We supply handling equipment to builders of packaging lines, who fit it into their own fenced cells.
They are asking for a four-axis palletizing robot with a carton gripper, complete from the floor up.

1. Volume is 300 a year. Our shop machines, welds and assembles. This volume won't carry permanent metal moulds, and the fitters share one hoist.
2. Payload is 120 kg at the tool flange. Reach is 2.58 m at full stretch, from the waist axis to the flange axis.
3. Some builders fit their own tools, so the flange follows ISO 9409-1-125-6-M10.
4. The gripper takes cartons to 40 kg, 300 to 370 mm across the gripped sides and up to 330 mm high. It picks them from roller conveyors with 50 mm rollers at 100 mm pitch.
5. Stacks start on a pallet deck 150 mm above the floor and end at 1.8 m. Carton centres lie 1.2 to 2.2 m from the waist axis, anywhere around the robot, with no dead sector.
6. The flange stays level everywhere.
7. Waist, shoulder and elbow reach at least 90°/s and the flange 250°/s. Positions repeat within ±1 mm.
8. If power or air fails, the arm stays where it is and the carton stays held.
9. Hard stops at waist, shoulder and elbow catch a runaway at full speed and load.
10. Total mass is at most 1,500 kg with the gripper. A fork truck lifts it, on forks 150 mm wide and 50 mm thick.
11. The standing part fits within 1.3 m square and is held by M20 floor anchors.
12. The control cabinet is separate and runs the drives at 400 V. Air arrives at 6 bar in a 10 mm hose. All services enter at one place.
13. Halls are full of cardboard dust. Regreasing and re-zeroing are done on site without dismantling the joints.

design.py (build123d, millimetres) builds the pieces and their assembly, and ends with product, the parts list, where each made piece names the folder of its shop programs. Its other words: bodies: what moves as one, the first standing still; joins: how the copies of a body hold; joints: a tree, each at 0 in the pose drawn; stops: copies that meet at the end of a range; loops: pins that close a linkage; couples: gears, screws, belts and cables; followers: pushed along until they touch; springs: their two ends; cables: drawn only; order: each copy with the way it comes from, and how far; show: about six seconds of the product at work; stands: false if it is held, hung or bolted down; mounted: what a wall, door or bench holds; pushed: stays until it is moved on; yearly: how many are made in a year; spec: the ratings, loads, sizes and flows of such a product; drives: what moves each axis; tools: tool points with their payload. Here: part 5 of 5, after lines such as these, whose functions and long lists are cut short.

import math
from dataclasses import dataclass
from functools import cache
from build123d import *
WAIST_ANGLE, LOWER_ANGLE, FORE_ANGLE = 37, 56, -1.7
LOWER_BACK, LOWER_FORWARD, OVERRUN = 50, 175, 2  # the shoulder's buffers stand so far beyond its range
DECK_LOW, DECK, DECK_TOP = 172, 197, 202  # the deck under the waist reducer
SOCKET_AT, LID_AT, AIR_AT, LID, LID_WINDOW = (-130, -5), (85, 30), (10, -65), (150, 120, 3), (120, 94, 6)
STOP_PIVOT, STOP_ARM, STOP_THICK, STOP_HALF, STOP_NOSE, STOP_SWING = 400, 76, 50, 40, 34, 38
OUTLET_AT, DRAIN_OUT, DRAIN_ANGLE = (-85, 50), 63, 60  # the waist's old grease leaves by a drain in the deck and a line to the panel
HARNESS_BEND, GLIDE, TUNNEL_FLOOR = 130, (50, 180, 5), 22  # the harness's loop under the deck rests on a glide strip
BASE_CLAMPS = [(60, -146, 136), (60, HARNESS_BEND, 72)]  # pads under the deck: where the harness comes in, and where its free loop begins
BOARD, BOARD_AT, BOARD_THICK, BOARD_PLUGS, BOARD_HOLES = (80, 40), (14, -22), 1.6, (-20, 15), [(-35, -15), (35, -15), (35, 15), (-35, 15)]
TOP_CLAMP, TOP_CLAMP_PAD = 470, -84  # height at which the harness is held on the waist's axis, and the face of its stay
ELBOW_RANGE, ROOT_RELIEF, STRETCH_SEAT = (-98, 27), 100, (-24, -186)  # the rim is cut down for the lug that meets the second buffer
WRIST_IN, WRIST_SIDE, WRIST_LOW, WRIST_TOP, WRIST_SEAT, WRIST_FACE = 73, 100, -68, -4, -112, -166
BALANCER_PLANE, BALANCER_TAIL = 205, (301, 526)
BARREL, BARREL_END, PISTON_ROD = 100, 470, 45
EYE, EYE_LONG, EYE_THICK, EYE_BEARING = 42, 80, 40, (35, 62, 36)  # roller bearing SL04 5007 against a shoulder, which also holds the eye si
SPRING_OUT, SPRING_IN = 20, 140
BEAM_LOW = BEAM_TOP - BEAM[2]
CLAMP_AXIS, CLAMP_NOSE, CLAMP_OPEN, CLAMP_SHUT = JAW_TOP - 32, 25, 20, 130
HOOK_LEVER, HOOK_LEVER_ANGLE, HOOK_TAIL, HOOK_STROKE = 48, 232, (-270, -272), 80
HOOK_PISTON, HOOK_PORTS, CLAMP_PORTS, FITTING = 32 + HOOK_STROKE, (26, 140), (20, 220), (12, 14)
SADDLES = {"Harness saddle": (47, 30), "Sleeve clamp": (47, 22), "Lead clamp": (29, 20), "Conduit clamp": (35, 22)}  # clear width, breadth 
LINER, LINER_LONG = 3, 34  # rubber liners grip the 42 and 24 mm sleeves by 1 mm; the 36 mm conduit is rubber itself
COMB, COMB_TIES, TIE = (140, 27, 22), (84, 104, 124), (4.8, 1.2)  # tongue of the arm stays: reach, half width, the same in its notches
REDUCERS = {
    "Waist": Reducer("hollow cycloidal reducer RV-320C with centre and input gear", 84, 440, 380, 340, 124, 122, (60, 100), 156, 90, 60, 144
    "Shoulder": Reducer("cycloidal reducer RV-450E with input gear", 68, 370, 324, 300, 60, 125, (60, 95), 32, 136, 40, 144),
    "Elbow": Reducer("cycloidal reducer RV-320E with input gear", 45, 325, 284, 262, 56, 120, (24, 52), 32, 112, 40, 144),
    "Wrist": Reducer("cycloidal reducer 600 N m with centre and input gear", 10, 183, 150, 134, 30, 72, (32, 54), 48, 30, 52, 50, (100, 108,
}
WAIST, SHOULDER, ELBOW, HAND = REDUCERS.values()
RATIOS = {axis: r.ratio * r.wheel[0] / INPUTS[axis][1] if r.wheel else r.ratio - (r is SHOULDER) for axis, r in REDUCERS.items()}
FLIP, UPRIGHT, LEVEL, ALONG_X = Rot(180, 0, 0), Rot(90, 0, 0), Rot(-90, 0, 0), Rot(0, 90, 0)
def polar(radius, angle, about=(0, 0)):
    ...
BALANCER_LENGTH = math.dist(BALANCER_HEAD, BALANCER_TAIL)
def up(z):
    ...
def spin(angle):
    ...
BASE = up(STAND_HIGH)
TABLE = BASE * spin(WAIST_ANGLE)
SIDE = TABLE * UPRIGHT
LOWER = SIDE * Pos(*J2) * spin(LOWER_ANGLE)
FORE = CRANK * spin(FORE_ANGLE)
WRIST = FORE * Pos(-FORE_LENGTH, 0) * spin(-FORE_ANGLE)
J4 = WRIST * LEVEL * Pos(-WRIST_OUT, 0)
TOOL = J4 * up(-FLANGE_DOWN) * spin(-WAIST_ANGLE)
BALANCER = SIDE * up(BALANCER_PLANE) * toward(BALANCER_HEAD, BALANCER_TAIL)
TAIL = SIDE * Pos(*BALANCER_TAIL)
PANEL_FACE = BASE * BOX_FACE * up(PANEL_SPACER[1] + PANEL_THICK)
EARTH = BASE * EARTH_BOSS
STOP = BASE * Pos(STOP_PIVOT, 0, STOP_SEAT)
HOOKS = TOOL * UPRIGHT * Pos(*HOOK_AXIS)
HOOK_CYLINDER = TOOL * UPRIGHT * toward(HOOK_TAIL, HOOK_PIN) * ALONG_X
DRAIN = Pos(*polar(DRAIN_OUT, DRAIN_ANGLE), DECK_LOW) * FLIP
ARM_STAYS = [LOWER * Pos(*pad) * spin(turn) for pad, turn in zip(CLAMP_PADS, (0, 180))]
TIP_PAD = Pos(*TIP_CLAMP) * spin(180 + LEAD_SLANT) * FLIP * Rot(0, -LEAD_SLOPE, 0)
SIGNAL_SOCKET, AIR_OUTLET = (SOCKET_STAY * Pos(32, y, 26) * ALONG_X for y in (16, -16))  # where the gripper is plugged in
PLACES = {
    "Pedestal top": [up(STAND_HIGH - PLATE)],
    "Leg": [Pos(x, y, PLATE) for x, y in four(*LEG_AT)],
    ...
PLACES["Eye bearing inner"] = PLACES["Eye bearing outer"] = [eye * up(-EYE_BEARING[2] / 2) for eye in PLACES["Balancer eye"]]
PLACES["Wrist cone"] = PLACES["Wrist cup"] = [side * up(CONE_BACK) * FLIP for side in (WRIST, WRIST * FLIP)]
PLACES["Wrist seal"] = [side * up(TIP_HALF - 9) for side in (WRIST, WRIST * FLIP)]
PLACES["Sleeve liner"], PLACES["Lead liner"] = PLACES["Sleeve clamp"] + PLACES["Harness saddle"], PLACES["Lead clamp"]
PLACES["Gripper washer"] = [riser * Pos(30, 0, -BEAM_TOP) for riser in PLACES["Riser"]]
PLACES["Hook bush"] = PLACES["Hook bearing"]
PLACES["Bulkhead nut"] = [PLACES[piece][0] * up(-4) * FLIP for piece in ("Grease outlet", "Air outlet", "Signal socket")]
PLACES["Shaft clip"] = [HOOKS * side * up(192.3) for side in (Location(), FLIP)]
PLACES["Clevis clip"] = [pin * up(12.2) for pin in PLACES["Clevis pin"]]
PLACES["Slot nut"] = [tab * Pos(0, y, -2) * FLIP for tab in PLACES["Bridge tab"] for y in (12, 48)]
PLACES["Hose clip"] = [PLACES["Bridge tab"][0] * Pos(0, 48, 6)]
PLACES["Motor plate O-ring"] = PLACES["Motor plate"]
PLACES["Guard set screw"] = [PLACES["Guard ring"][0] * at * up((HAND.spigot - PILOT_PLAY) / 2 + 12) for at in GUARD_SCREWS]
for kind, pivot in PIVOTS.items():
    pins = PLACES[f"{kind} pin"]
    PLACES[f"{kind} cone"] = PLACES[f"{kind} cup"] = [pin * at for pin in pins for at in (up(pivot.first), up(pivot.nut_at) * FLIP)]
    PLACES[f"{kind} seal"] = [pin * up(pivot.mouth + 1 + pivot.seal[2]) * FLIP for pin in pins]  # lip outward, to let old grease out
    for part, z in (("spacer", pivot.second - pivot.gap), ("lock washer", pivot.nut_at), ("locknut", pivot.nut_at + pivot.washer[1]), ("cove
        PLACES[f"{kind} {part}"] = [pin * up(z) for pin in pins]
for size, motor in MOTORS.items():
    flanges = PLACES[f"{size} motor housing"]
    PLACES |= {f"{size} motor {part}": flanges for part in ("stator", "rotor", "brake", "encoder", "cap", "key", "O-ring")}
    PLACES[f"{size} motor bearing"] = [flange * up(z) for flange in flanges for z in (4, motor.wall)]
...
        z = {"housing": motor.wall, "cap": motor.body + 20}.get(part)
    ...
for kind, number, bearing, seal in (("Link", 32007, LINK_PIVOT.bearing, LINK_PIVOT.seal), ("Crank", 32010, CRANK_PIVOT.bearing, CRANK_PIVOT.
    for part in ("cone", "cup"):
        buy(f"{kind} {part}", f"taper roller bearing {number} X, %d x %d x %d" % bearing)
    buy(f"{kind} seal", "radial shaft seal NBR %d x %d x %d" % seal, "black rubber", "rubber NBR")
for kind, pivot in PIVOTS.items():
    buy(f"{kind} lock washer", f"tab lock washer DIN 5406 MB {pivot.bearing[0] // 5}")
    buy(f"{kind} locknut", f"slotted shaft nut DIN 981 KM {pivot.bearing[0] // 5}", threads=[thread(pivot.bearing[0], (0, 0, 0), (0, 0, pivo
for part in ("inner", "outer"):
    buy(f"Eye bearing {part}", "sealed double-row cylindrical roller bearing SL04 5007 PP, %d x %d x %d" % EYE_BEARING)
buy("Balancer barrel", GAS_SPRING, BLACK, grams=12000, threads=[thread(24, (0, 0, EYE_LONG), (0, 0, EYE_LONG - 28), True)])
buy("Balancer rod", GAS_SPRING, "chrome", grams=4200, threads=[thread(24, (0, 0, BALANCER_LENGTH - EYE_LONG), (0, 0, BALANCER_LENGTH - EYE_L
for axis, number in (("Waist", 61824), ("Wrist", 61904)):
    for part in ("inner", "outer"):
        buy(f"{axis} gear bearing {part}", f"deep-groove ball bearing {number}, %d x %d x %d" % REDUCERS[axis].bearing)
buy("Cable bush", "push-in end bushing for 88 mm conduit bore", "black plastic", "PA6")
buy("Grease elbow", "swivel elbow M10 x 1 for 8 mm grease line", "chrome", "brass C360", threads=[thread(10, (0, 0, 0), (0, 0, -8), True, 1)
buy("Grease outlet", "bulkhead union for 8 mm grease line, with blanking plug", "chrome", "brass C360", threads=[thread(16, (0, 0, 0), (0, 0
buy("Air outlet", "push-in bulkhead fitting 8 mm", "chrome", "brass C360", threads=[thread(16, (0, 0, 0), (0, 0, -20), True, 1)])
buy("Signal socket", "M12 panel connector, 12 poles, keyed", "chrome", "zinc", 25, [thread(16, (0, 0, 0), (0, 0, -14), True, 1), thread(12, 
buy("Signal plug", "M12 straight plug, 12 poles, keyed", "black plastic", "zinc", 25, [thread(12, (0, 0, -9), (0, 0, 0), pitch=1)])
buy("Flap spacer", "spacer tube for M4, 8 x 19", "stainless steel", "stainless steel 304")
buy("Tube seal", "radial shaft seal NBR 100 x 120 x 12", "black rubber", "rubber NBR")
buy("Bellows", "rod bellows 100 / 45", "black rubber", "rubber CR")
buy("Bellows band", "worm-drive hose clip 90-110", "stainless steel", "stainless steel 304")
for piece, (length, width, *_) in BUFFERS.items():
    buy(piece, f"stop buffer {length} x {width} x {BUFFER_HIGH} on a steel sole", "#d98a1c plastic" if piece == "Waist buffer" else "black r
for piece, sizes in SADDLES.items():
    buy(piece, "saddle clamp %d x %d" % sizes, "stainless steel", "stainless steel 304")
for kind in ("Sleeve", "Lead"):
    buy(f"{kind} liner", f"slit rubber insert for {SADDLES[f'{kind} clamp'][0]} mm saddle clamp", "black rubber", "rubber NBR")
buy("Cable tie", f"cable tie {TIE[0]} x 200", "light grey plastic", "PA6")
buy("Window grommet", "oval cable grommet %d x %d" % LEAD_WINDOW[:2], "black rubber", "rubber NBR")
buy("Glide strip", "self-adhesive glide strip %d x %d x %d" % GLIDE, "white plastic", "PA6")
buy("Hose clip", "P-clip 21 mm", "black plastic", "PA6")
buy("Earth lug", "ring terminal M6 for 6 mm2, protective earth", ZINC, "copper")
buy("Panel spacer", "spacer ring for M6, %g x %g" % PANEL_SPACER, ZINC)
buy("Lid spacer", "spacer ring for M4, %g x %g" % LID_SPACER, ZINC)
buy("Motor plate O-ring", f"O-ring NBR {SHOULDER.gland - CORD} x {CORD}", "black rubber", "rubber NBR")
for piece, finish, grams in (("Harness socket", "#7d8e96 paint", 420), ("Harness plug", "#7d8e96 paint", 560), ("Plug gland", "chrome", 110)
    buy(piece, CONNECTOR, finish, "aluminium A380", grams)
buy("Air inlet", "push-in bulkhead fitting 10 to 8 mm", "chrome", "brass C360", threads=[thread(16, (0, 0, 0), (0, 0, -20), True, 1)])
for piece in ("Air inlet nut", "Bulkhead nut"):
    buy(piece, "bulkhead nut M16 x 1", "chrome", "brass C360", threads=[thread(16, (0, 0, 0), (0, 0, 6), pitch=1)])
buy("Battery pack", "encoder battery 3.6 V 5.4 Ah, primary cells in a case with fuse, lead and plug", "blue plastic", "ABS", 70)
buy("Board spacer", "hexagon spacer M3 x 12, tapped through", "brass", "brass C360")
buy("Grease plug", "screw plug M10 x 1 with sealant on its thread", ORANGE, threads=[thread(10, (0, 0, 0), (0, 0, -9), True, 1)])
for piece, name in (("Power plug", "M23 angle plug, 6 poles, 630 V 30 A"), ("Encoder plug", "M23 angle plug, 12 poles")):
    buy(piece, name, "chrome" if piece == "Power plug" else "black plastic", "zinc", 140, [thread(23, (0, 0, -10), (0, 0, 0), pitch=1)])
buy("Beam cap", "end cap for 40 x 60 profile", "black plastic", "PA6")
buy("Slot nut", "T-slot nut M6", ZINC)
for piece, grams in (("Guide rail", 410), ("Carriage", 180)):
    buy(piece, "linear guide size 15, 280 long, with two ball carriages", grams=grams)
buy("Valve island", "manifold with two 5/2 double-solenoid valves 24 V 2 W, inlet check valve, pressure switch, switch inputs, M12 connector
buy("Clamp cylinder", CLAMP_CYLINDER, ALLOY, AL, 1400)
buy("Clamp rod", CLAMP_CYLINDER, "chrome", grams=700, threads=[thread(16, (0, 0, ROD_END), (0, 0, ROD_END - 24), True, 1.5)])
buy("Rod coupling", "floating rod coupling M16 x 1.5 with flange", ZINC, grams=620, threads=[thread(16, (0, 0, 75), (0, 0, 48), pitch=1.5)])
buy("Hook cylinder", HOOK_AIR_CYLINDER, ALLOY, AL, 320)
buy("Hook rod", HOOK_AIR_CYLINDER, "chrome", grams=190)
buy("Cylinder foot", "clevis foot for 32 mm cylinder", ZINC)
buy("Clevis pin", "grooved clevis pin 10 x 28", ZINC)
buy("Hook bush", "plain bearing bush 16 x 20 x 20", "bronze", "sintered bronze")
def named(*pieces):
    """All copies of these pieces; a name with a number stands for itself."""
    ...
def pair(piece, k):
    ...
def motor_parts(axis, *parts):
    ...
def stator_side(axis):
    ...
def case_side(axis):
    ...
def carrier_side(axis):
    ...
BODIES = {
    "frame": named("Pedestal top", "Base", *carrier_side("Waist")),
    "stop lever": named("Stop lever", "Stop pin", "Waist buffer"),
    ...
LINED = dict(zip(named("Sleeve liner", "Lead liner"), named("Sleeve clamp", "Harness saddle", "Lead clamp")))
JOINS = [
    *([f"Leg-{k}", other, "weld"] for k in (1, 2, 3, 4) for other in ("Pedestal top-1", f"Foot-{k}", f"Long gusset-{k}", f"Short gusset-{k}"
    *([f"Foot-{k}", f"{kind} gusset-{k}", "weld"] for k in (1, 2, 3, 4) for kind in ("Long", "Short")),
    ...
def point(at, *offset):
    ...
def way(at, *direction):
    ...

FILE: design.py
def joint(name, on, moves, at, kind="hinge", **more):
    return {"name": name, "type": kind, "on": on, "moves": moves, "at": point(at), "axis": way(at), **more}


def loop(a, b, at):
    return {"between": [a, b], "at": point(at), "axis": way(at)}


JOINTS = [
    joint("waist", "frame", "turntable", TABLE * up(DECK + 60), range=[-180 - WAIST_ANGLE, 180 - WAIST_ANGLE]),
    joint("shoulder", "turntable", "lower arm", LOWER * up(40), range=[LOWER_BACK - LOWER_ANGLE, LOWER_FORWARD - LOWER_ANGLE]),  # 40 degrees back to 85 forward
    # The controller ties the elbow's limits to the shoulder: the forearm stays between 20 degrees above level and 118 below, short of the levelling links' dead centres, and the gripper off the pedestal
    joint("elbow", "lower arm", "forearm", FORE * up(80), range=list(ELBOW_RANGE), after={"shoulder": 80}),
    joint("wrist pitch", "forearm", "wrist", WRIST),
    joint("flange", "wrist", "gripper", J4 * up(WRIST_FACE + 35), range=[-360 + WAIST_ANGLE, 360 + WAIST_ANGLE]),  # the bare robot's range; with this gripper's hose the controller allows half of it
    joint("crank", "lower arm", "crank", PLACES["Crank pin"][0] * up(48)),
    joint("rear link", "turntable", "rear link", PLACES["Link pin"][0] * up(49)),
    joint("top link", "crank", "top link", PLACES["Link pin"][2] * up(49)),
    joint("balancer swing", "turntable", "balancer rod", TAIL * up(BALANCER_PLANE)),
    joint("balancer stroke", "balancer rod", "balancer barrel", BALANCER * ALONG_X * up(PISTON_BACK), "slide", range=[-SPRING_OUT, SPRING_IN]),
    joint("stop lever", "frame", "stop lever", STOP * up(12), range=[-STOP_SWING, STOP_SWING]),
    joint("clamp", "gripper", "moving jaw", PLACES["Carriage"][0] * ALONG_X, "slide", range=[-CLAMP_SHUT, CLAMP_OPEN]),
    joint("hooks", "gripper", "hooks", HOOKS),
    joint("hook cylinder", "gripper", "hook cylinder", PLACES["Clevis pin"][0]),
    joint("hook stroke", "hook cylinder", "hook rod", HOOK_CYLINDER * up(100), "slide", range=[-HOOK_STROKE, 0]),
    *(joint(f"{axis.lower()} rotor", on, f"{axis.lower()} rotor", MOTOR_AT[axis] * up(80)) for axis, on in zip(REDUCERS, ("turntable", "turntable", "forearm", "wrist"))),
    *(joint(f"{axis.lower()} centre gear", on, f"{axis.lower()} centre gear", PLACES[f"{axis} centre gear"][0] * up(REDUCERS[axis].back + 8)) for axis, on in (("Waist", "turntable"), ("Wrist", "gripper"))),
]


def geared(follows, drive, ratio, a, b):
    return {"follows": follows, "drive": drive, "ratio": ratio, "between": [f"{a}-1", f"{b}-1"], "unit": True}


def drive(name, axis, rated, peak, speed):
    """Rated is the lesser of the reducer's rating and the motor's torque through it at 80%."""
    return {"joint": name, "by": motor_parts(axis, "housing", "rotor"), "rated": rated, "peak": peak, "speed": speed, "brake": True}


# ---------------------------------------------------------------- order of assembly
def put(pieces, direction=None, travel=300):
    return {"put": named(*([pieces] if isinstance(pieces, str) else pieces))} | ({"from": direction, "travel": travel} if direction else {})


def axially(*pieces, travel=60, sign=1):
    """Each copy along its own axis; those that come the same way share a step."""
    ways = {}
    for copy in named(*pieces):
        ways.setdefault(tuple(round(v, 4) + 0.0 for v in way(place_of(copy), 0, 0, sign)), []).append(copy)
    return [put(together, way(place_of(together[0]), 0, 0, sign), travel) for together in ways.values()]


def drive_in(name, *into):
    return axially(*(copy for copy in named(name) if not into or SCREWED_TO[copy] in into), travel=SCREWS[name][2] + 20)


def from_the_side(copy, side, lift):
    """In under an overhang, then down."""
    return {"put": [copy], "path": [[0, 0, lift], [600 * v for v in side]]}


def group(name, steps, direction=None, travel=300):
    return [{"group": name, "steps": steps}, put(f"@{name}", direction, travel)]


def group_along(name, steps, *moves):
    """A group that leaves its place by several moves of (direction, length)."""
    return [{"group": name, "steps": steps}, {"put": [f"@{name}"], "path": [[length * v for v in direction] for direction, length in moves]}]


def fit_reducer(axis, sign):
    parts, side = [*case_side(axis), *carrier_side(axis)], way(PLACES[f"{axis} reducer case"][0], 0, 0, sign)
    if not REDUCERS[axis].wheel:
        return [put(parts, side, 250), *drive_in(f"{axis} case screw")]
    bench = [put([*parts, f"{axis} centre gear"]), put([f"{axis} gear bearing inner", f"{axis} gear bearing outer"], ABOVE, 40)]
    return [*group(f"{axis.lower()} reducer", bench, side, 250), *drive_in(f"{axis} case screw")]


def fit_motor(axis):
    at = MOTOR_AT[axis]
    bench = [put(motor_parts(axis, *MOTOR_PARTS, "seal")), put(motor_parts(axis, "O-ring"), way(at, 0, 0, -1), 90), put(motor_parts(axis, "key"), way(at, 1, 0, 0), 100), put(f"{axis} input gear", way(at, 0, 0, -1), 90), put(f"{axis} gear screw", way(at, 0, 0, -1), 150)]
    return [*group(f"{axis.lower()} motor", bench, way(at), 400), *drive_in(f"{axis} motor screw"), *axially(*stator_side(axis)[-2:], travel=30)]


def fit_bearing(kind, k, outer):
    return put([pair(f"{kind} {part}", k)[outer] for part in ("cone", "cup")], way(place_of(f"{kind} pin-{k}"), 0, 0, 1 if outer else -1), 80)


def open_pivot(kind, k):
    return [fit_bearing(kind, k, False), *axially(f"{kind} seal-{k}", travel=40)]


def build_pivot(k):
    """A link's pivot is set and closed on the bench; on the robot only the pin's foot is screwed on."""
    return [*open_pivot("Link", k), *axially(f"Link pin-{k}", travel=100, sign=-1), *close_pivot("Link", k)]


def close_pivot(kind, k):
    numbers = range(6 * k - 5, 6 * k + 1)
    on_the_pin = lambda *parts: [step for part in parts for step in axially(f"{kind} {part}-{k}")]
    return [*on_the_pin("spacer"), fit_bearing(kind, k, True), *on_the_pin("lock washer", "locknut", "cover"), *axially(*(f"{kind} cover screw-{n}" for n in numbers), travel=30)]


def fit_saddles(*saddles):
    """Each liner is laid round the sleeve, and its strap over it."""
    return [*axially(*(liner for liner, saddle in LINED.items() if saddle in named(*saddles))), *axially(*saddles)]


ABOVE, BELOW, NEAR, FAR, RIGHT, LEFT, BACK, FRONT = [0, 0, 1], [0, 0, -1], way(SIDE), way(SIDE, 0, 0, -1), [1, 0, 0], [-1, 0, 0], [0, 1, 0], [0, -1, 0]
ORDER = [
    put("Foot"), put("Leg", ABOVE), put(["Long gusset", "Short gusset"], ABOVE, 700), put(["Long rail", "Side rail"], ABOVE, 600), put("Pedestal top", ABOVE), put("Top gusset", FRONT, 200), *axially("Base dowel"),
    *group("waist", [
        put("Turntable"), put("Tube seal", BELOW, 150), *fit_reducer("Waist", -1),
        *group("base", [
            put("Base"), put("Cable tube", BELOW, 450), *axially("Grease elbow"), from_the_side("Glide strip-1", RIGHT, 25),
            *group("stop", [put("Stop lever"), put("Stop pin", BELOW, 130), *axially("Waist buffer"), *drive_in("Waist buffer screw")], ABOVE, 90), put("Stop sleeve", ABOVE, 150), *drive_in("Stop screw")], BELOW, 300), *drive_in("Waist carrier screw"),
        *axially("Cable bush"), *fit_saddles("Sleeve clamp-3", "Sleeve clamp-5"), *drive_in("Saddle screw", "Base-1")], ABOVE),
    *(from_the_side(washer, BACK if place_of(washer).position.Y > 0 else FRONT, 60) for washer in named("Base washer")[:8]),
    *(from_the_side(bolt, BACK if place_of(bolt).position.Y > 0 else FRONT, 125) for bolt in named("Base bolt")),
    *axially(*named("Base washer")[8:]), *axially("Base nut"),
    *(step for k in (1, 2, 3, 4) for step in group(f"fork pocket {k}", [put(f"Fork plate-{k}"), put(f"Fork pocket-{k}", ABOVE, 50)], BACK if k < 3 else FRONT)), *drive_in("Fork screw"),
    *fit_motor("Waist"), *axially("Shoulder buffer"), *drive_in("Shoulder buffer screw"),
    *group("waist stay", [put("Waist stay"), *fit_saddles("Sleeve clamp-4"), *drive_in("Short saddle screw", "Waist stay-1")], ABOVE, 450), *drive_in("Waist stay screw"), *axially("Block dowel"),
    *group("lower arm", [put("Lower arm"), *fit_reducer("Shoulder", -1)], NEAR, 600), *drive_in("Shoulder carrier screw"),
    *group("motor plate", [put("Motor plate"), put("Motor plate O-ring", NEAR, 30)], FAR), *drive_in("Motor plate screw"), *fit_motor("Shoulder"),
    *group_along("balancer", [  # fitted empty, and charged with the lower arm upright
        put(["Balancer barrel", "Balancer rod"]), *axially("Bellows", travel=300), *axially("Bellows band", travel=300),
        *(put(f"Balancer eye-{k}", way(place_of(f"Balancer eye-{k}"), -1, 0, 0), 60) for k in (1, 2)),
        *(put([f"Eye bearing inner-{k}", f"Eye bearing outer-{k}"], FAR, 80) for k in (1, 2)),
        put("Balancer tail pin", NEAR, 200), put("Balancer spacer-1", FAR, 80), put("Far balancer block", FAR, 80), put("Near balancer block", NEAR, 80), *drive_in("Tail pin screw")],
        (way(SIDE, 1, 0, 0), 20), (way(BALANCER, 1, 0, 0), 900)),
    *drive_in("Block screw"), put("Head spacer", way(LOWER, -1, 0, 0), 300), *group("head pin", [put("Balancer head pin"), put("Balancer spacer-2", FAR, 150)], NEAR, 220), *drive_in("Head pin screw"),
    *group("forearm", [
        put("Forearm"), put(["Wrist cone-1", "Wrist cup-1"], NEAR, 120), put("Wrist spacer", FAR, 120), put(["Wrist cone-2", "Wrist cup-2"], FAR, 120), *axially("Wrist seal"),
        *fit_reducer("Elbow", -1), *axially("Elbow buffer", "Stretch buffer"), *drive_in("Elbow buffer screw"), *drive_in("Stretch buffer screw"), *drive_in("Forearm plug screw"), *axially("Window grommet")], FAR),
    *drive_in("Elbow carrier screw"), *fit_motor("Elbow"),
    *axially("Spider dowel"), *group("spider", [put("Crank spider"), put("Crank pin", NEAR, 50), *drive_in("Crank pin screw")], NEAR), *drive_in("Spider screw"),
    *group("wrist", [
        put("Wrist housing"), *build_pivot(4), *fit_reducer("Wrist", -1), put("Guard ring", BELOW, 60), *axially("Guard set screw", travel=20),
        put("Tool flange", BELOW, 60), *drive_in("Flange screw"), put("Tool dowel", BELOW, 40), *axially("Gauge dowel"), *axially("Zero gauge"), *drive_in("Gauge screw")], way(SIDE, -1, 0, 0)),
    *axially("Wrist shim"), *axially("Wrist pin", travel=200), *axially("Wrist cap"), *drive_in("Wrist tie screw"), *drive_in("Wrist pin screw"),
    *group("top link", [put("Top link"), *build_pivot(3)], NEAR), *drive_in("Link pin screw", "Link pin-4"),
    *group("crank", [put("Crank"), *open_pivot("Crank", 1)], NEAR), *close_pivot("Crank", 1), *drive_in("Link pin screw", "Link pin-3"),
    *group_along("rear link", [put("Rear link"), *build_pivot(1), *build_pivot(2), put("Link bracket", FAR, 60), *drive_in("Link pin screw", "Link pin-1")], (FAR, 10), (ABOVE, 10), (way(SIDE, 1, 0, 0), 900)),
    *drive_in("Link pin screw", "Link pin-2"), *axially("Bracket dowel"), *(from_the_side(bolt, FAR if k < 4 else NEAR, 56) for k, bolt in enumerate(named("Bracket screw"))),
    *(step for plug in named("Grease plug", "Pivot plug") for step in axially(plug, travel=30)), *fit_motor("Wrist"),
    *axially("Arm stay", "Crank stay", "Wrist stay", travel=120), *(step for stay in ("Arm", "Crank", "Wrist") for step in drive_in(f"{stay} stay screw")),
    *axially("Socket stay"), *drive_in("Socket stay screw"), *axially("Air outlet", "Signal socket"), *axially("Bulkhead nut-2", "Bulkhead nut-3", "Signal plug-1"),
    *fit_saddles("Harness saddle", "Sleeve clamp-1", "Sleeve clamp-2", "Lead clamp", "Conduit clamp"), *drive_in("Saddle screw", "Turntable-1", "Lower arm-1", "Forearm-1"), *drive_in("Short saddle screw", "Crank stay-1", "Wrist stay-1"),
    put("Cable tie") | {"in_place": "tied"}, *axially("Turntable stay", travel=120), *drive_in("Turntable stay screw"), *drive_in("Cheek plug screw"),
    *axially("Earth lug", travel=260), *drive_in("Earth screw"), *axially("Panel gasket"), *axially("Panel spacer"),
    *group("panel", [put("Connector panel"), *axially("Harness socket"), *drive_in("Socket screw"), *axially("Air inlet", "Grease outlet"), *axially("Air inlet nut", "Bulkhead nut-1")], way(PANEL_FACE)), *drive_in("Panel screw"),
    *axially("Lid gasket"), *axially("Lid spacer"),
    *group("battery lid", [put("Battery lid"), *axially("Battery pack", "Board spacer"), *drive_in("Battery screw"), *drive_in("Spacer screw"), *axially("Battery board"), *drive_in("Board screw")], way(PANEL_FACE)), *drive_in("Lid screw"),
    put(["Harness plug", "Plug gland"], way(PANEL_FACE), 100),
    *group("adapter", [put("Adapter plate"), put("Centring ring", ABOVE, 50)], BELOW), *drive_in("Tool screw"),
    *group("gripper", [
        put("Beam"), put("Slot nut", RIGHT, 400), *axially("Beam cap"), put("Riser", ABOVE, 50), *drive_in("Riser screw"), *axially("Riser dowel"),
        put("Guide rail", BELOW, 50), *drive_in("Rail screw"), put("Carriage", RIGHT, 220),
        *group("valves", [put("Valve bridge"), put("Valve island", ABOVE, 50), *drive_in("Valve screw"), *axially("Signal plug-2"), *axially("Bridge tab"), *drive_in("Bridge screw")], BELOW), *drive_in("Tab screw"), *axially("Hose clip"), *drive_in("Hose clip screw"),
        put("Packer", BELOW, 60), put("Fixed cross plate", BELOW, 60), *drive_in("Packer screw"),
        *group("clamp", [put("Moving cross plate"), put(["Clamp cylinder", "Clamp rod"], BELOW, 60), *drive_in("Cylinder screw"), put("Rod coupling", LEFT, 60)], BELOW), *drive_in("Carriage screw"),
        put("Jaw angle", BELOW, 100), *drive_in("Angle screw"),
        *group("hook jaw", [
            put("Fixed jaw"), put("Fixed jaw facing", RIGHT, 30), put("Cylinder foot", LEFT, 50), *drive_in("Cylinder foot screw"),
            *group("hook set", [
                put("Hook shaft"), put("Lever hook", FRONT, 250), put("Hook-1", BACK, 150), put("Hook-2", FRONT, 150), put("Flap spacer", RIGHT, 80), put("Hook flap", RIGHT, 80), *drive_in("Flap screw"),
                *(step for k, side in ((1, BACK), (2, FRONT)) for step in group(f"hook bearing {k}", [put(f"Hook bearing-{k}"), put(f"Hook bush-{k}", side, 40)], side, 60)),
                put("Shaft clip", LEFT, 50)], LEFT, 150),
            *drive_in("Hook bearing screw"), put(["Hook cylinder", "Hook rod"], LEFT, 100), put("Clevis pin", BACK, 50), put("Clevis clip", LEFT, 40)], BELOW, 150),
        *drive_in("Jaw screw", "Fixed jaw-1"), {"put": named("Coupling screw"), "path": [[100, 0, 0], [0, 0, -500]]},
        *group("moving jaw", [put("Moving jaw"), put("Jaw facing", LEFT, 30)], BELOW, 120), *drive_in("Jaw screw", "Moving jaw-1")], BELOW),
    *axially("Gripper washer"), *drive_in("Gripper screw"),
]


# ---------------------------------------------------------------- cables
def via(body, at, position, direction):
    return [body, point(at, *position), way(at, *Vector(direction).normalized())]


def in_saddle(copy, body, half=LINER_LONG / 2):
    return [via(body, place_of(copy), (along, 0, SADDLES[copy[:-2]][0] / 2), (1, 0, 0)) for along in (-half, half)]


def arc(body, at, radius, start, end, rise=0):
    """A bend about the Z of a place, between two angles; it begins and ends level."""
    count, turn = math.ceil(abs(end - start) / 20), math.radians(end - start)
    spots = [(start + (end - start) * k / count, math.pi * k / count) for k in range(count + 1)]
    return [via(body, at, (*polar(radius, a), rise * (1 - math.cos(t)) / 2), (*polar(radius * turn, a + 90), rise * math.pi * math.sin(t) / 2)) for a, t in spots]


def corners(body, at, radius, *spots):
    """The bends at the inner corners of a line through these spots."""
    route = []
    for before, corner, after in zip(*(map(Vector, spots[k:]) for k in range(3))):
        a, b = (corner - before).normalized(), (after - corner).normalized()
        turn, normal = a.get_angle(b), a.cross(b)
        centre = corner + (b - a).normalized() * radius / math.cos(math.radians(turn / 2))
        route += arc(body, at * Plane(centre, a.cross(normal), normal).location, radius, 0, turn)
    return route


def into_plug(plug, body):
    return [via(body, place_of(plug), (0, -y, 39), (0, 1, 0)) for y in (70, 45)]


def beside(route, radius, angle):
    """The way of one lead inside a sleeve; it keeps its side through the bends."""
    first, lead = route[0][2], []
    aside = Vector(first).cross(Vector(NEAR) + (0, 0, 0.5)).rotate(Axis((0, 0, 0), first), angle)
    for body, at, direction in route:
        aside = (aside - Vector(direction) * aside.dot(Vector(direction))).normalized()
        lead.append([body, list(Vector(at) + aside * radius), direction])
    return lead


# The harness passes behind the cable tube between two clamps. From the second it loops through the mouth of the tunnel and rises to the clamp on the turntable:
# 1,090 mm take the waist's 180 degrees (165 a metre), and no bend is under three diameters
LOOP_HIGH, ENTRY_HIGH = (z - SADDLES["Sleeve clamp"][0] / 2 for *_, z in BASE_CLAMPS[::-1])
ENTRY_BEND = (BASE_CLAMPS[1][1] - BASE_CLAMPS[0][1]) / 2
WAIST_SLEEVE = [
    *in_saddle("Sleeve clamp-3", "frame"), *arc("frame", BASE * Pos(30, HARNESS_BEND - ENTRY_BEND, ENTRY_HIGH), ENTRY_BEND, 270, 90, LOOP_HIGH - ENTRY_HIGH), *in_saddle("Sleeve clamp-5", "frame"),
    *arc("frame", BASE * Pos(HARNESS_BEND * math.sqrt(2), 0, LOOP_HIGH), HARNESS_BEND, 90, -135),
    *arc("frame", BASE * spin(-45) * Pos(HARNESS_BEND, 0, LOOP_HIGH + HARNESS_BEND) * UPRIGHT, HARNESS_BEND, 270, 180)[1:], *in_saddle("Sleeve clamp-4", "turntable"),
]
# On the turntable nothing flexes. The leads fan out of the sleeve and lie singly, bent to four diameters or more.
ACROSS = TABLE * spin(-73) * UPRIGHT
UNDER_THE_BALANCER = [
    *arc("turntable", ACROSS * Pos(70, TOP_CLAMP + LINER_LONG / 2), 70, 180, 10), *arc("turntable", ACROSS * Pos(208, 510), 70, 210, 270),
    *arc("turntable", place_of("Sleeve clamp-1") * Pos(-LINER_LONG / 2, 0, SADDLES["Sleeve clamp"][0] / 2) * Rot(8, 0, 0) * up(-63) * UPRIGHT, 63, 185, 90)[:-1]]

# A lined clamp at each end keeps each joint's slack in its own loop. Shoulder: 750 mm for a span of 610 at most; lower arm to crank: 800 for 660; crank to forearm: 1,130 for 670.
SLEEVE = [
    *in_saddle("Sleeve clamp-1", "turntable"), via("turntable", SIDE, (-192, 411, 328), (-0.97, 0.2, 0.13)), via("turntable", SIDE, (-291, 467, 342), (-0.68, 0.72, 0.1)), via("turntable", SIDE, (-331, 556, 349), (-0.1, 1, 0.03)),
    *in_saddle("Harness saddle-1", "lower arm"),
    *(via("lower arm", stay, (COMB_TIES[-1], 0, 3 + SADDLES["Harness saddle"][0] / 2), (along, 0, 0)) for stay, along in zip(ARM_STAYS, (1, -1))), *in_saddle("Harness saddle-2", "lower arm"),
    via("lower arm", SIDE, (137, 1374, 329), (0.64, 0.55, 0.54)), via("lower arm", SIDE, (170, 1478, 435), (-0.25, 0.7, 0.67)), via("crank", SIDE, (68, 1592, 493), (-0.8, 0.59, -0.09)),
    via("crank", SIDE, (-22, 1723, 402), (0, 0.72, -0.69)), *in_saddle("Harness saddle-3", "crank"), via("crank", SIDE, (198, 2002, 81), (0.79, 0.58, -0.2)),
    via("crank", SIDE, (306, 2039, 20), (0.71, -0.04, -0.7)), via("crank", SIDE, (352, 2017, -58), (0.24, -0.41, -0.88)), via("crank", SIDE, (312, 1901, -195), (-0.53, -0.78, -0.35)),
    *in_saddle("Sleeve clamp-2", "forearm"),
]
# The wrist's leads pass through the forearm by two grommets. A clamp stands on each side of the pivot, with 445 mm between them for a span of 425 at most
BEHIND_THE_TIP = [point(TIP_PAD, x, 0, SADDLES["Lead clamp"][0] / 2) for x in (-232, 0)]
INNER_SLEEVE = [
    *corners("forearm", FORE, 80, *(point(local("Forearm", "Sleeve clamp-2"), x, 0, SADDLES["Sleeve clamp"][0] / 2) for x in (0, 107)), (-410, 1, -102), *BEHIND_THE_TIP),
    *in_saddle("Lead clamp-1", "forearm"), via("wrist", WRIST, (0, -27, -182), (-1, -0.08, -0.12)), *in_saddle("Lead clamp-2", "wrist"),
]
ARM_WAY = UNDER_THE_BALANCER + SLEEVE


def up_the_waist(k):
    """From the connector panel under the deck and up the cable tube; lead 1 is the air hose."""
    start = [via("frame", PANEL_FACE, (SOCKET_AT[0] + 8 * (-1) ** k, SOCKET_AT[1] - 45 + 10 * k, -22), (0, 0, -1))]
    if k == 1:
        start = [via("frame", PANEL_FACE, (*AIR_AT, -20), (0, 0, -1)), via("frame", BASE, (375, -65, 68), (-0.6, -0.75, 0.25))]
    return start + beside([*WAIST_SLEEVE[::-1], via("frame", BASE, (220, -118, ENTRY_HIGH), (-1, 0, 0))], 15, 36 * k)[::-1]


def along_the_arm(k):
    return up_the_waist(k) + beside(ARM_WAY, 11, 156 + 60 * ((k + 4) % 10))[5:]


def to_the_wrist(k):
    return along_the_arm(k) + beside(ARM_WAY + INNER_SLEEVE, 6, 231 + 90 * ((k + 2) % 10))[len(ARM_WAY) + 2:]


def to_motors(plug, k):
    """The four leads of one kind: power and brake (k = 0), or encoder (k = 1)."""
    return [
        [*up_the_waist(2 + k), via("turntable", TABLE, (45 + 5 * k, 5 + 5 * k, 565 + 55 * k), (1, 0.1, 0.6)), *into_plug(f"{plug}-1", "turntable")],
        [*up_the_waist(4 + k), via("turntable", TABLE, (-58, 72, 570 + 18 * k), (-1, 1, 0)), via("turntable", TABLE, (-84, 112, 562 + 18 * k), (-0.5, 1, -0.2)), *into_plug(f"{plug}-2", "turntable")],
        [*along_the_arm(6 + k), via("forearm", FORE, (-280, 20, -180 - 40 * k), (0, 0.6, -1)), *into_plug(f"{plug}-3", "forearm")],
        [*to_the_wrist(8 + k), via("wrist", WRIST, (-350, 40, -170 - 12 * k), (-0.4, 1, 0)), *into_plug(f"{plug}-4", "wrist")],
    ]


CONDUIT = [*in_saddle("Conduit clamp-1", "wrist", 30), via("wrist", WRIST, (-520, 350, -110), (-1, 0, 0.25)), via("wrist", WRIST, (-680, 245, -40), (-0.65, -0.75, 0.3)), via("wrist", WRIST, (-728, 108, 10), (0, -1, 0.3))]
HOSE = [
    CONDUIT[-1], via("wrist", WRIST, (-650, -120, 70), (0.7, -0.7, 0.15)), via("gripper", TOOL, (-110, -180, -48), (1, 0, -0.15)), via("gripper", PLACES["Hose clip"][0], (0, 22, 13), (1, 0, 0)), via("gripper", TOOL, (175, -178, -14), (1, 0, 0)),
    via("gripper", TOOL, (298, -212, -125), (0.25, -0.1, -1)), via("gripper", TOOL, (272, -165, -240), (-0.6, 0.8, -0.3)), via("moving jaw", TOOL, (245, -32, CLAMP_AXIS), (0, 1, 0.3)),
]
TO_VALVES = [*CONDUIT, *HOSE[1:3], via("gripper", TOOL, (0, -140, -36), (0.1, 1, 0))]
# Supplies, all from the cabinet through the base's connector, whose PE contact earths the base by a wire and screw of its own; each motor's PE core earths its link:
#   drives 1 to 3, 400 V, 11 A rated and 30 A peak each: 4 x 2.5 + 2 x 1 mm2 to the waist, shoulder and elbow motors; drive 4, 3.5 A and 10 A: 4 x 1 + 2 x 0.5 mm2 to the wrist motor.
#   24 V brake outputs, 1.2 A each and 1.5 A at the shoulder, on the pair in those cables; the cabinet's two-channel stop circuit cuts drives and brake outputs, and the brakes close.
#   5 V 0.2 A and serial data to each encoder; in the same cables 3.6 V from the battery board, which joins them at the connector.
#   24 V 0.5 A, four solenoid outputs and five switch inputs, by the signal cable to the valve island, and a lead from there to each cylinder's switches.
#   Air at 6 bar by the red hose; without power the valves stay as they are, and without air the check valve keeps the grip.
CABLES = [
    (42, "#9aa0a4 plastic", WAIST_SLEEVE), (42, "#9aa0a4 plastic", SLEEVE), (36, "black rubber", CONDUIT), (22, "#d2b984 plastic", HOSE), (24, "black rubber", INNER_SLEEVE),
    (5, "#9bbb1e plastic", [via("frame", EARTH, (0, -22, 4), (0, -1, 0.3)), via("frame", PANEL_FACE, (SOCKET_AT[0] - 8, 44, -22), (0, 0, 1))]),  # protective earth
    *((d, "black rubber", route) for d, route in zip((11, 11, 11, 8), to_motors("Power plug", 0))),
    *((6, "grey plastic", route) for route in to_motors("Encoder plug", 1)),
    # the robot's signal cable and air hose end at the wrist; the gripper's loop plugs in there
    (6, "grey plastic", [*to_the_wrist(0), *(via("wrist", SIGNAL_SOCKET, (0, 0, -z), (0, 0, 1)) for z in (45, 14))]),
    (8, "#c0281e plastic", [*to_the_wrist(1), *(via("wrist", AIR_OUTLET, (0, 0, -z), (0, 0, 1)) for z in (45, 20))]),
    (6, "grey plastic", [via("wrist", place_of("Signal plug-1"), (0, 0, 36), (0, 0, 1)), *beside(TO_VALVES, 4, 0), via("gripper", place_of("Signal plug-2"), (0, 0, 36), (0, 0, -1))]),
    (8, "#c0281e plastic", [via("wrist", AIR_OUTLET, (0, 0, 20), (0, 0, 1)), *beside(TO_VALVES, 4, 180), via("gripper", TOOL, (22, -45 - FITTING[1], BEAM_LOW + 14), (0, 1, 0))]),
    (8, "white plastic", [via("frame", BASE * DRAIN, (20, 0, 14), (1, 0, 0)), via("frame", BASE, (230, 0, 145), (1, -0.7, 0)), via("frame", BASE, (385, OUTLET_AT[0], 138), (1, 0, 0)), via("frame", PANEL_FACE, (*OUTLET_AT, -20), (0, 0, 1))]),  # grease line
    (10, "#c0281e plastic", [via("frame", PANEL_FACE, (*AIR_AT, 20), (0, 0, 1)), via("frame", up(0), (560, 40, 715), (0, 0.3, -1)), via("frame", up(0), (500, 20, 630), (-0.7, -0.4, -0.6)), via("frame", up(0), (455, -10, 470), (0, 0, -1)), via("frame", up(0), (505, 180, 214), (0.2, 0.7, -0.7)), via("frame", up(0), (552, 520, 28), (0, 1, -0.2))]),
    *((1.5, finish, [via("frame", PLACES["Battery pack"][0], (BOARD_PLUGS[0] + 4 * y, 0, 20), (0, 0, 1)), via("frame", PLACES["Battery board"][0], (BOARD_PLUGS[0], y, BOARD_THICK), (0, 0, -1))]) for finish, y in (("red plastic", 1.25), ("black plastic", -1.25))),
    (5, "grey plastic", [via("frame", PLACES["Battery board"][0], (BOARD_PLUGS[1], 0, BOARD_THICK), (0, 0, 1)), via("frame", BASE, (410, 105, 136), (-0.7, -0.4, -0.6)), via("frame", BASE, (330, -10, 120), (0, -1, 0)), via("frame", BASE, (390, -100, 124), (1, -0.3, 0.4)), via("frame", PANEL_FACE, (SOCKET_AT[0] + 8, 42, -22), (0, 0, 1))]),
    # air to both ends of each cylinder, and the leads of their switches; the clamp's hoses loop down ahead of the slide's travel
    *((6, "#d2b984 plastic", [
        via("gripper", TOOL, (x, 45 + FITTING[1], BEAM_LOW + 11), (0, 1, 0)), via("gripper", TOOL, (-45, 80 + x, BEAM_LOW - 10), (-0.3, 0, -1)), via("gripper", TOOL, (-25, 140 + 2 * x, CLAMP_AXIS), (1, 0.5, 0)),
        via("moving jaw", TOOL, (*bend, CLAMP_AXIS), heading), via("moving jaw", TOOL, (CLAMP_NOSE + port, 32 + FITTING[1], CLAMP_AXIS), (0, -1, 0))]) for x, bend, heading, port in ((0, (45, 90), (0, -1, 0), CLAMP_PORTS[0]), (14, (200, 62), (1, 0, 0), CLAMP_PORTS[1]))),
    (4, "black rubber", [via("gripper", TOOL, (-22, -27, BEAM_LOW + 38), (0, -1, 0)), via("gripper", TOOL, (-22, -140, -44), (0, -1, 0)), *HOSE[3:]]),
    *((d, finish, [via("gripper", TOOL, (-9 - out, y, BEAM_LOW + 11), (-1, 0, 0)), via("gripper", TOOL, (-290, y + 30, BEAM_LOW - 8), (-1, 0, -0.2)), via("gripper", TOOL, (-326, y + 45, -200), (0.2, 0, -1)), via("hook cylinder", HOOK_CYLINDER, (19 + out, 0, z), (-1, 0, 0))])
      for d, finish, y, z, out in ((6, "#d2b984 plastic", 18, HOOK_PORTS[0], FITTING[1]), (4, "black rubber", 30, 80, 0))),
    (6, "#d2b984 plastic", [
        via("gripper", TOOL, (-9 - FITTING[1], 5, BEAM_LOW + 11), (-1, 0, 0)), via("gripper", TOOL, (-140, -100, -48), (-0.4, -1, 0)), via("gripper", TOOL, (-175, -160, -49), (-1, -0.4, -0.1)), via("gripper", TOOL, (-300, -165, -104), (-0.7, 0, -0.7)),
        via("gripper", TOOL, (-320, -85, -150), (0, 1, -0.7)), via("hook cylinder", HOOK_CYLINDER, (55, -40, HOOK_PORTS[1] - 10), (1, 0.5, 0.3)), via("hook cylinder", HOOK_CYLINDER, (19 + FITTING[1], 0, HOOK_PORTS[1]), (-1, 0, 0))]),
]

product = {
    "name": "Four-axis palletizing robot with pedestal and carton gripper",
    "yearly": 300,
    "pieces": PIECES,
    "bodies": BODIES,
    "joins": JOINS,
    "joints": JOINTS,
    "loops": [
        loop("rear link", "crank", PLACES["Link pin"][1] * up(49)), loop("top link", "wrist", PLACES["Link pin"][3] * up(49)),
        loop("balancer barrel", "lower arm", BALANCER), loop("hook rod", "hooks", PLACES["Clevis pin"][1])],
    "stops": [
        *({"joint": "stop lever", "at": end, "between": [copy, "Base-1"]} for end, copy in zip((-STOP_SWING, STOP_SWING), named("Waist buffer"))),
        *({"joint": "clamp", "at": end, "between": ["Clamp rod-1", "Clamp cylinder-1"]} for end in (-CLAMP_SHUT, CLAMP_OPEN)),
        *({"joint": "hook stroke", "at": end, "between": ["Hook rod-1", "Hook cylinder-1"]} for end in (-HOOK_STROKE, 0))],
    "couples": [
        geared("waist rotor", "waist", RATIOS["Waist"], "Waist input gear", "Waist centre gear"), geared("waist centre gear", "waist", -WAIST.ratio, "Waist centre gear", "Waist crankshaft"),
        geared("shoulder rotor", "shoulder", -RATIOS["Shoulder"], "Shoulder input gear", "Shoulder crankshaft"),
        geared("elbow rotor", "elbow", RATIOS["Elbow"], "Elbow input gear", "Elbow crankshaft"),
        geared("wrist rotor", "flange", -RATIOS["Wrist"], "Wrist input gear", "Wrist centre gear"), geared("wrist centre gear", "flange", HAND.ratio - 1, "Wrist centre gear", "Wrist crankshaft")],
    "followers": [{"joint": "stop lever", "between": ["Stop pin-1", "Turntable-1"], "pushed": True}],
    # The balancer's force is its nitrogen's; the bellows' own spring only keeps its small end at the eye
    "springs": [{"copy": "Bellows-1", "from": ["balancer barrel", point(BALANCER, BARREL_END, 0, 0)], "to": ["balancer rod", point(BALANCER, BALANCER_LENGTH - EYE_LONG, 0, 0)]}],
    # At full load the elbow holds 2,300 N m; the shoulder 6,300, of which the balancer takes 2,800.
    # The balancer tilts the shoulder's bearings with 4,400 N m of the 8,820 allowed; the waist's peak, reached only in an emergency stop, makes it 10,900 of the 17,640 allowed then.
    "drives": [
        drive("waist", "Waist", 3130, 7800, 100), drive("shoulder", "Shoulder", 4350, 11000, 105), drive("elbow", "Elbow", 3130, 7800, 120), drive("flange", "Wrist", 345, 1000, 300),
        {"joint": "clamp", "by": ["Clamp rod-1", "Clamp cylinder-1"], "rated": 900, "peak": 990, "speed": 300},
        {"joint": "hook stroke", "by": ["Hook cylinder-1", "Hook rod-1"], "rated": 400, "peak": 480, "speed": 300}],
    "tools": [{"on": "Tool flange-1", "at": point(TOOL), "payload_kg": 120}],
    "cables": [{"d": d, "finish": finish, "through": route} for d, finish, route in CABLES],
    "order": ORDER,
    "show": [
        {"move": {"waist": 0, "flange": WAIST_ANGLE, "shoulder": 62, "elbow": -22, "clamp": CLAMP_OPEN, "hook stroke": -HOOK_STROKE}, "seconds": 1.2},
        {"move": {"clamp": -100, "hook stroke": 0}, "seconds": 0.5},
        {"move": {"shoulder": 30, "elbow": -25}, "seconds": 0.8},
        {"move": {"waist": -100, "flange": WAIST_ANGLE + 90}, "seconds": 1.4},
        {"move": {"shoulder": 84, "elbow": -53}, "seconds": 0.9},
        {"move": {"hook stroke": -HOOK_STROKE}, "seconds": 0.3},
        {"move": {"shoulder": 90, "elbow": -55}, "seconds": 0.3},
        {"move": {"clamp": 0}, "seconds": 0.4},
        {"move": {"waist": 0, "shoulder": 0, "elbow": 0, "flange": 0, "hook stroke": 0}, "seconds": 1.4}],
    "stands": False,
    "mounted": named("Foot"),  # by M20 floor anchors, which belong to the site
    "spec": {
        "grams": 1_330_000,  # estimates: robot 1,000 kg, pedestal 290 kg, gripper 40 kg
        "mates": [["Tool flange-1", "PCD 125"]],
        "volts": 400,
        "flows": [{"of": "air", "bar": 6, "in": point(PANEL_FACE, *AIR_AT, 18), "out": point(PANEL_FACE, *AIR_AT, -18), "bore": 5}]},  # from there it runs on in the hoses to valves and cylinders
}
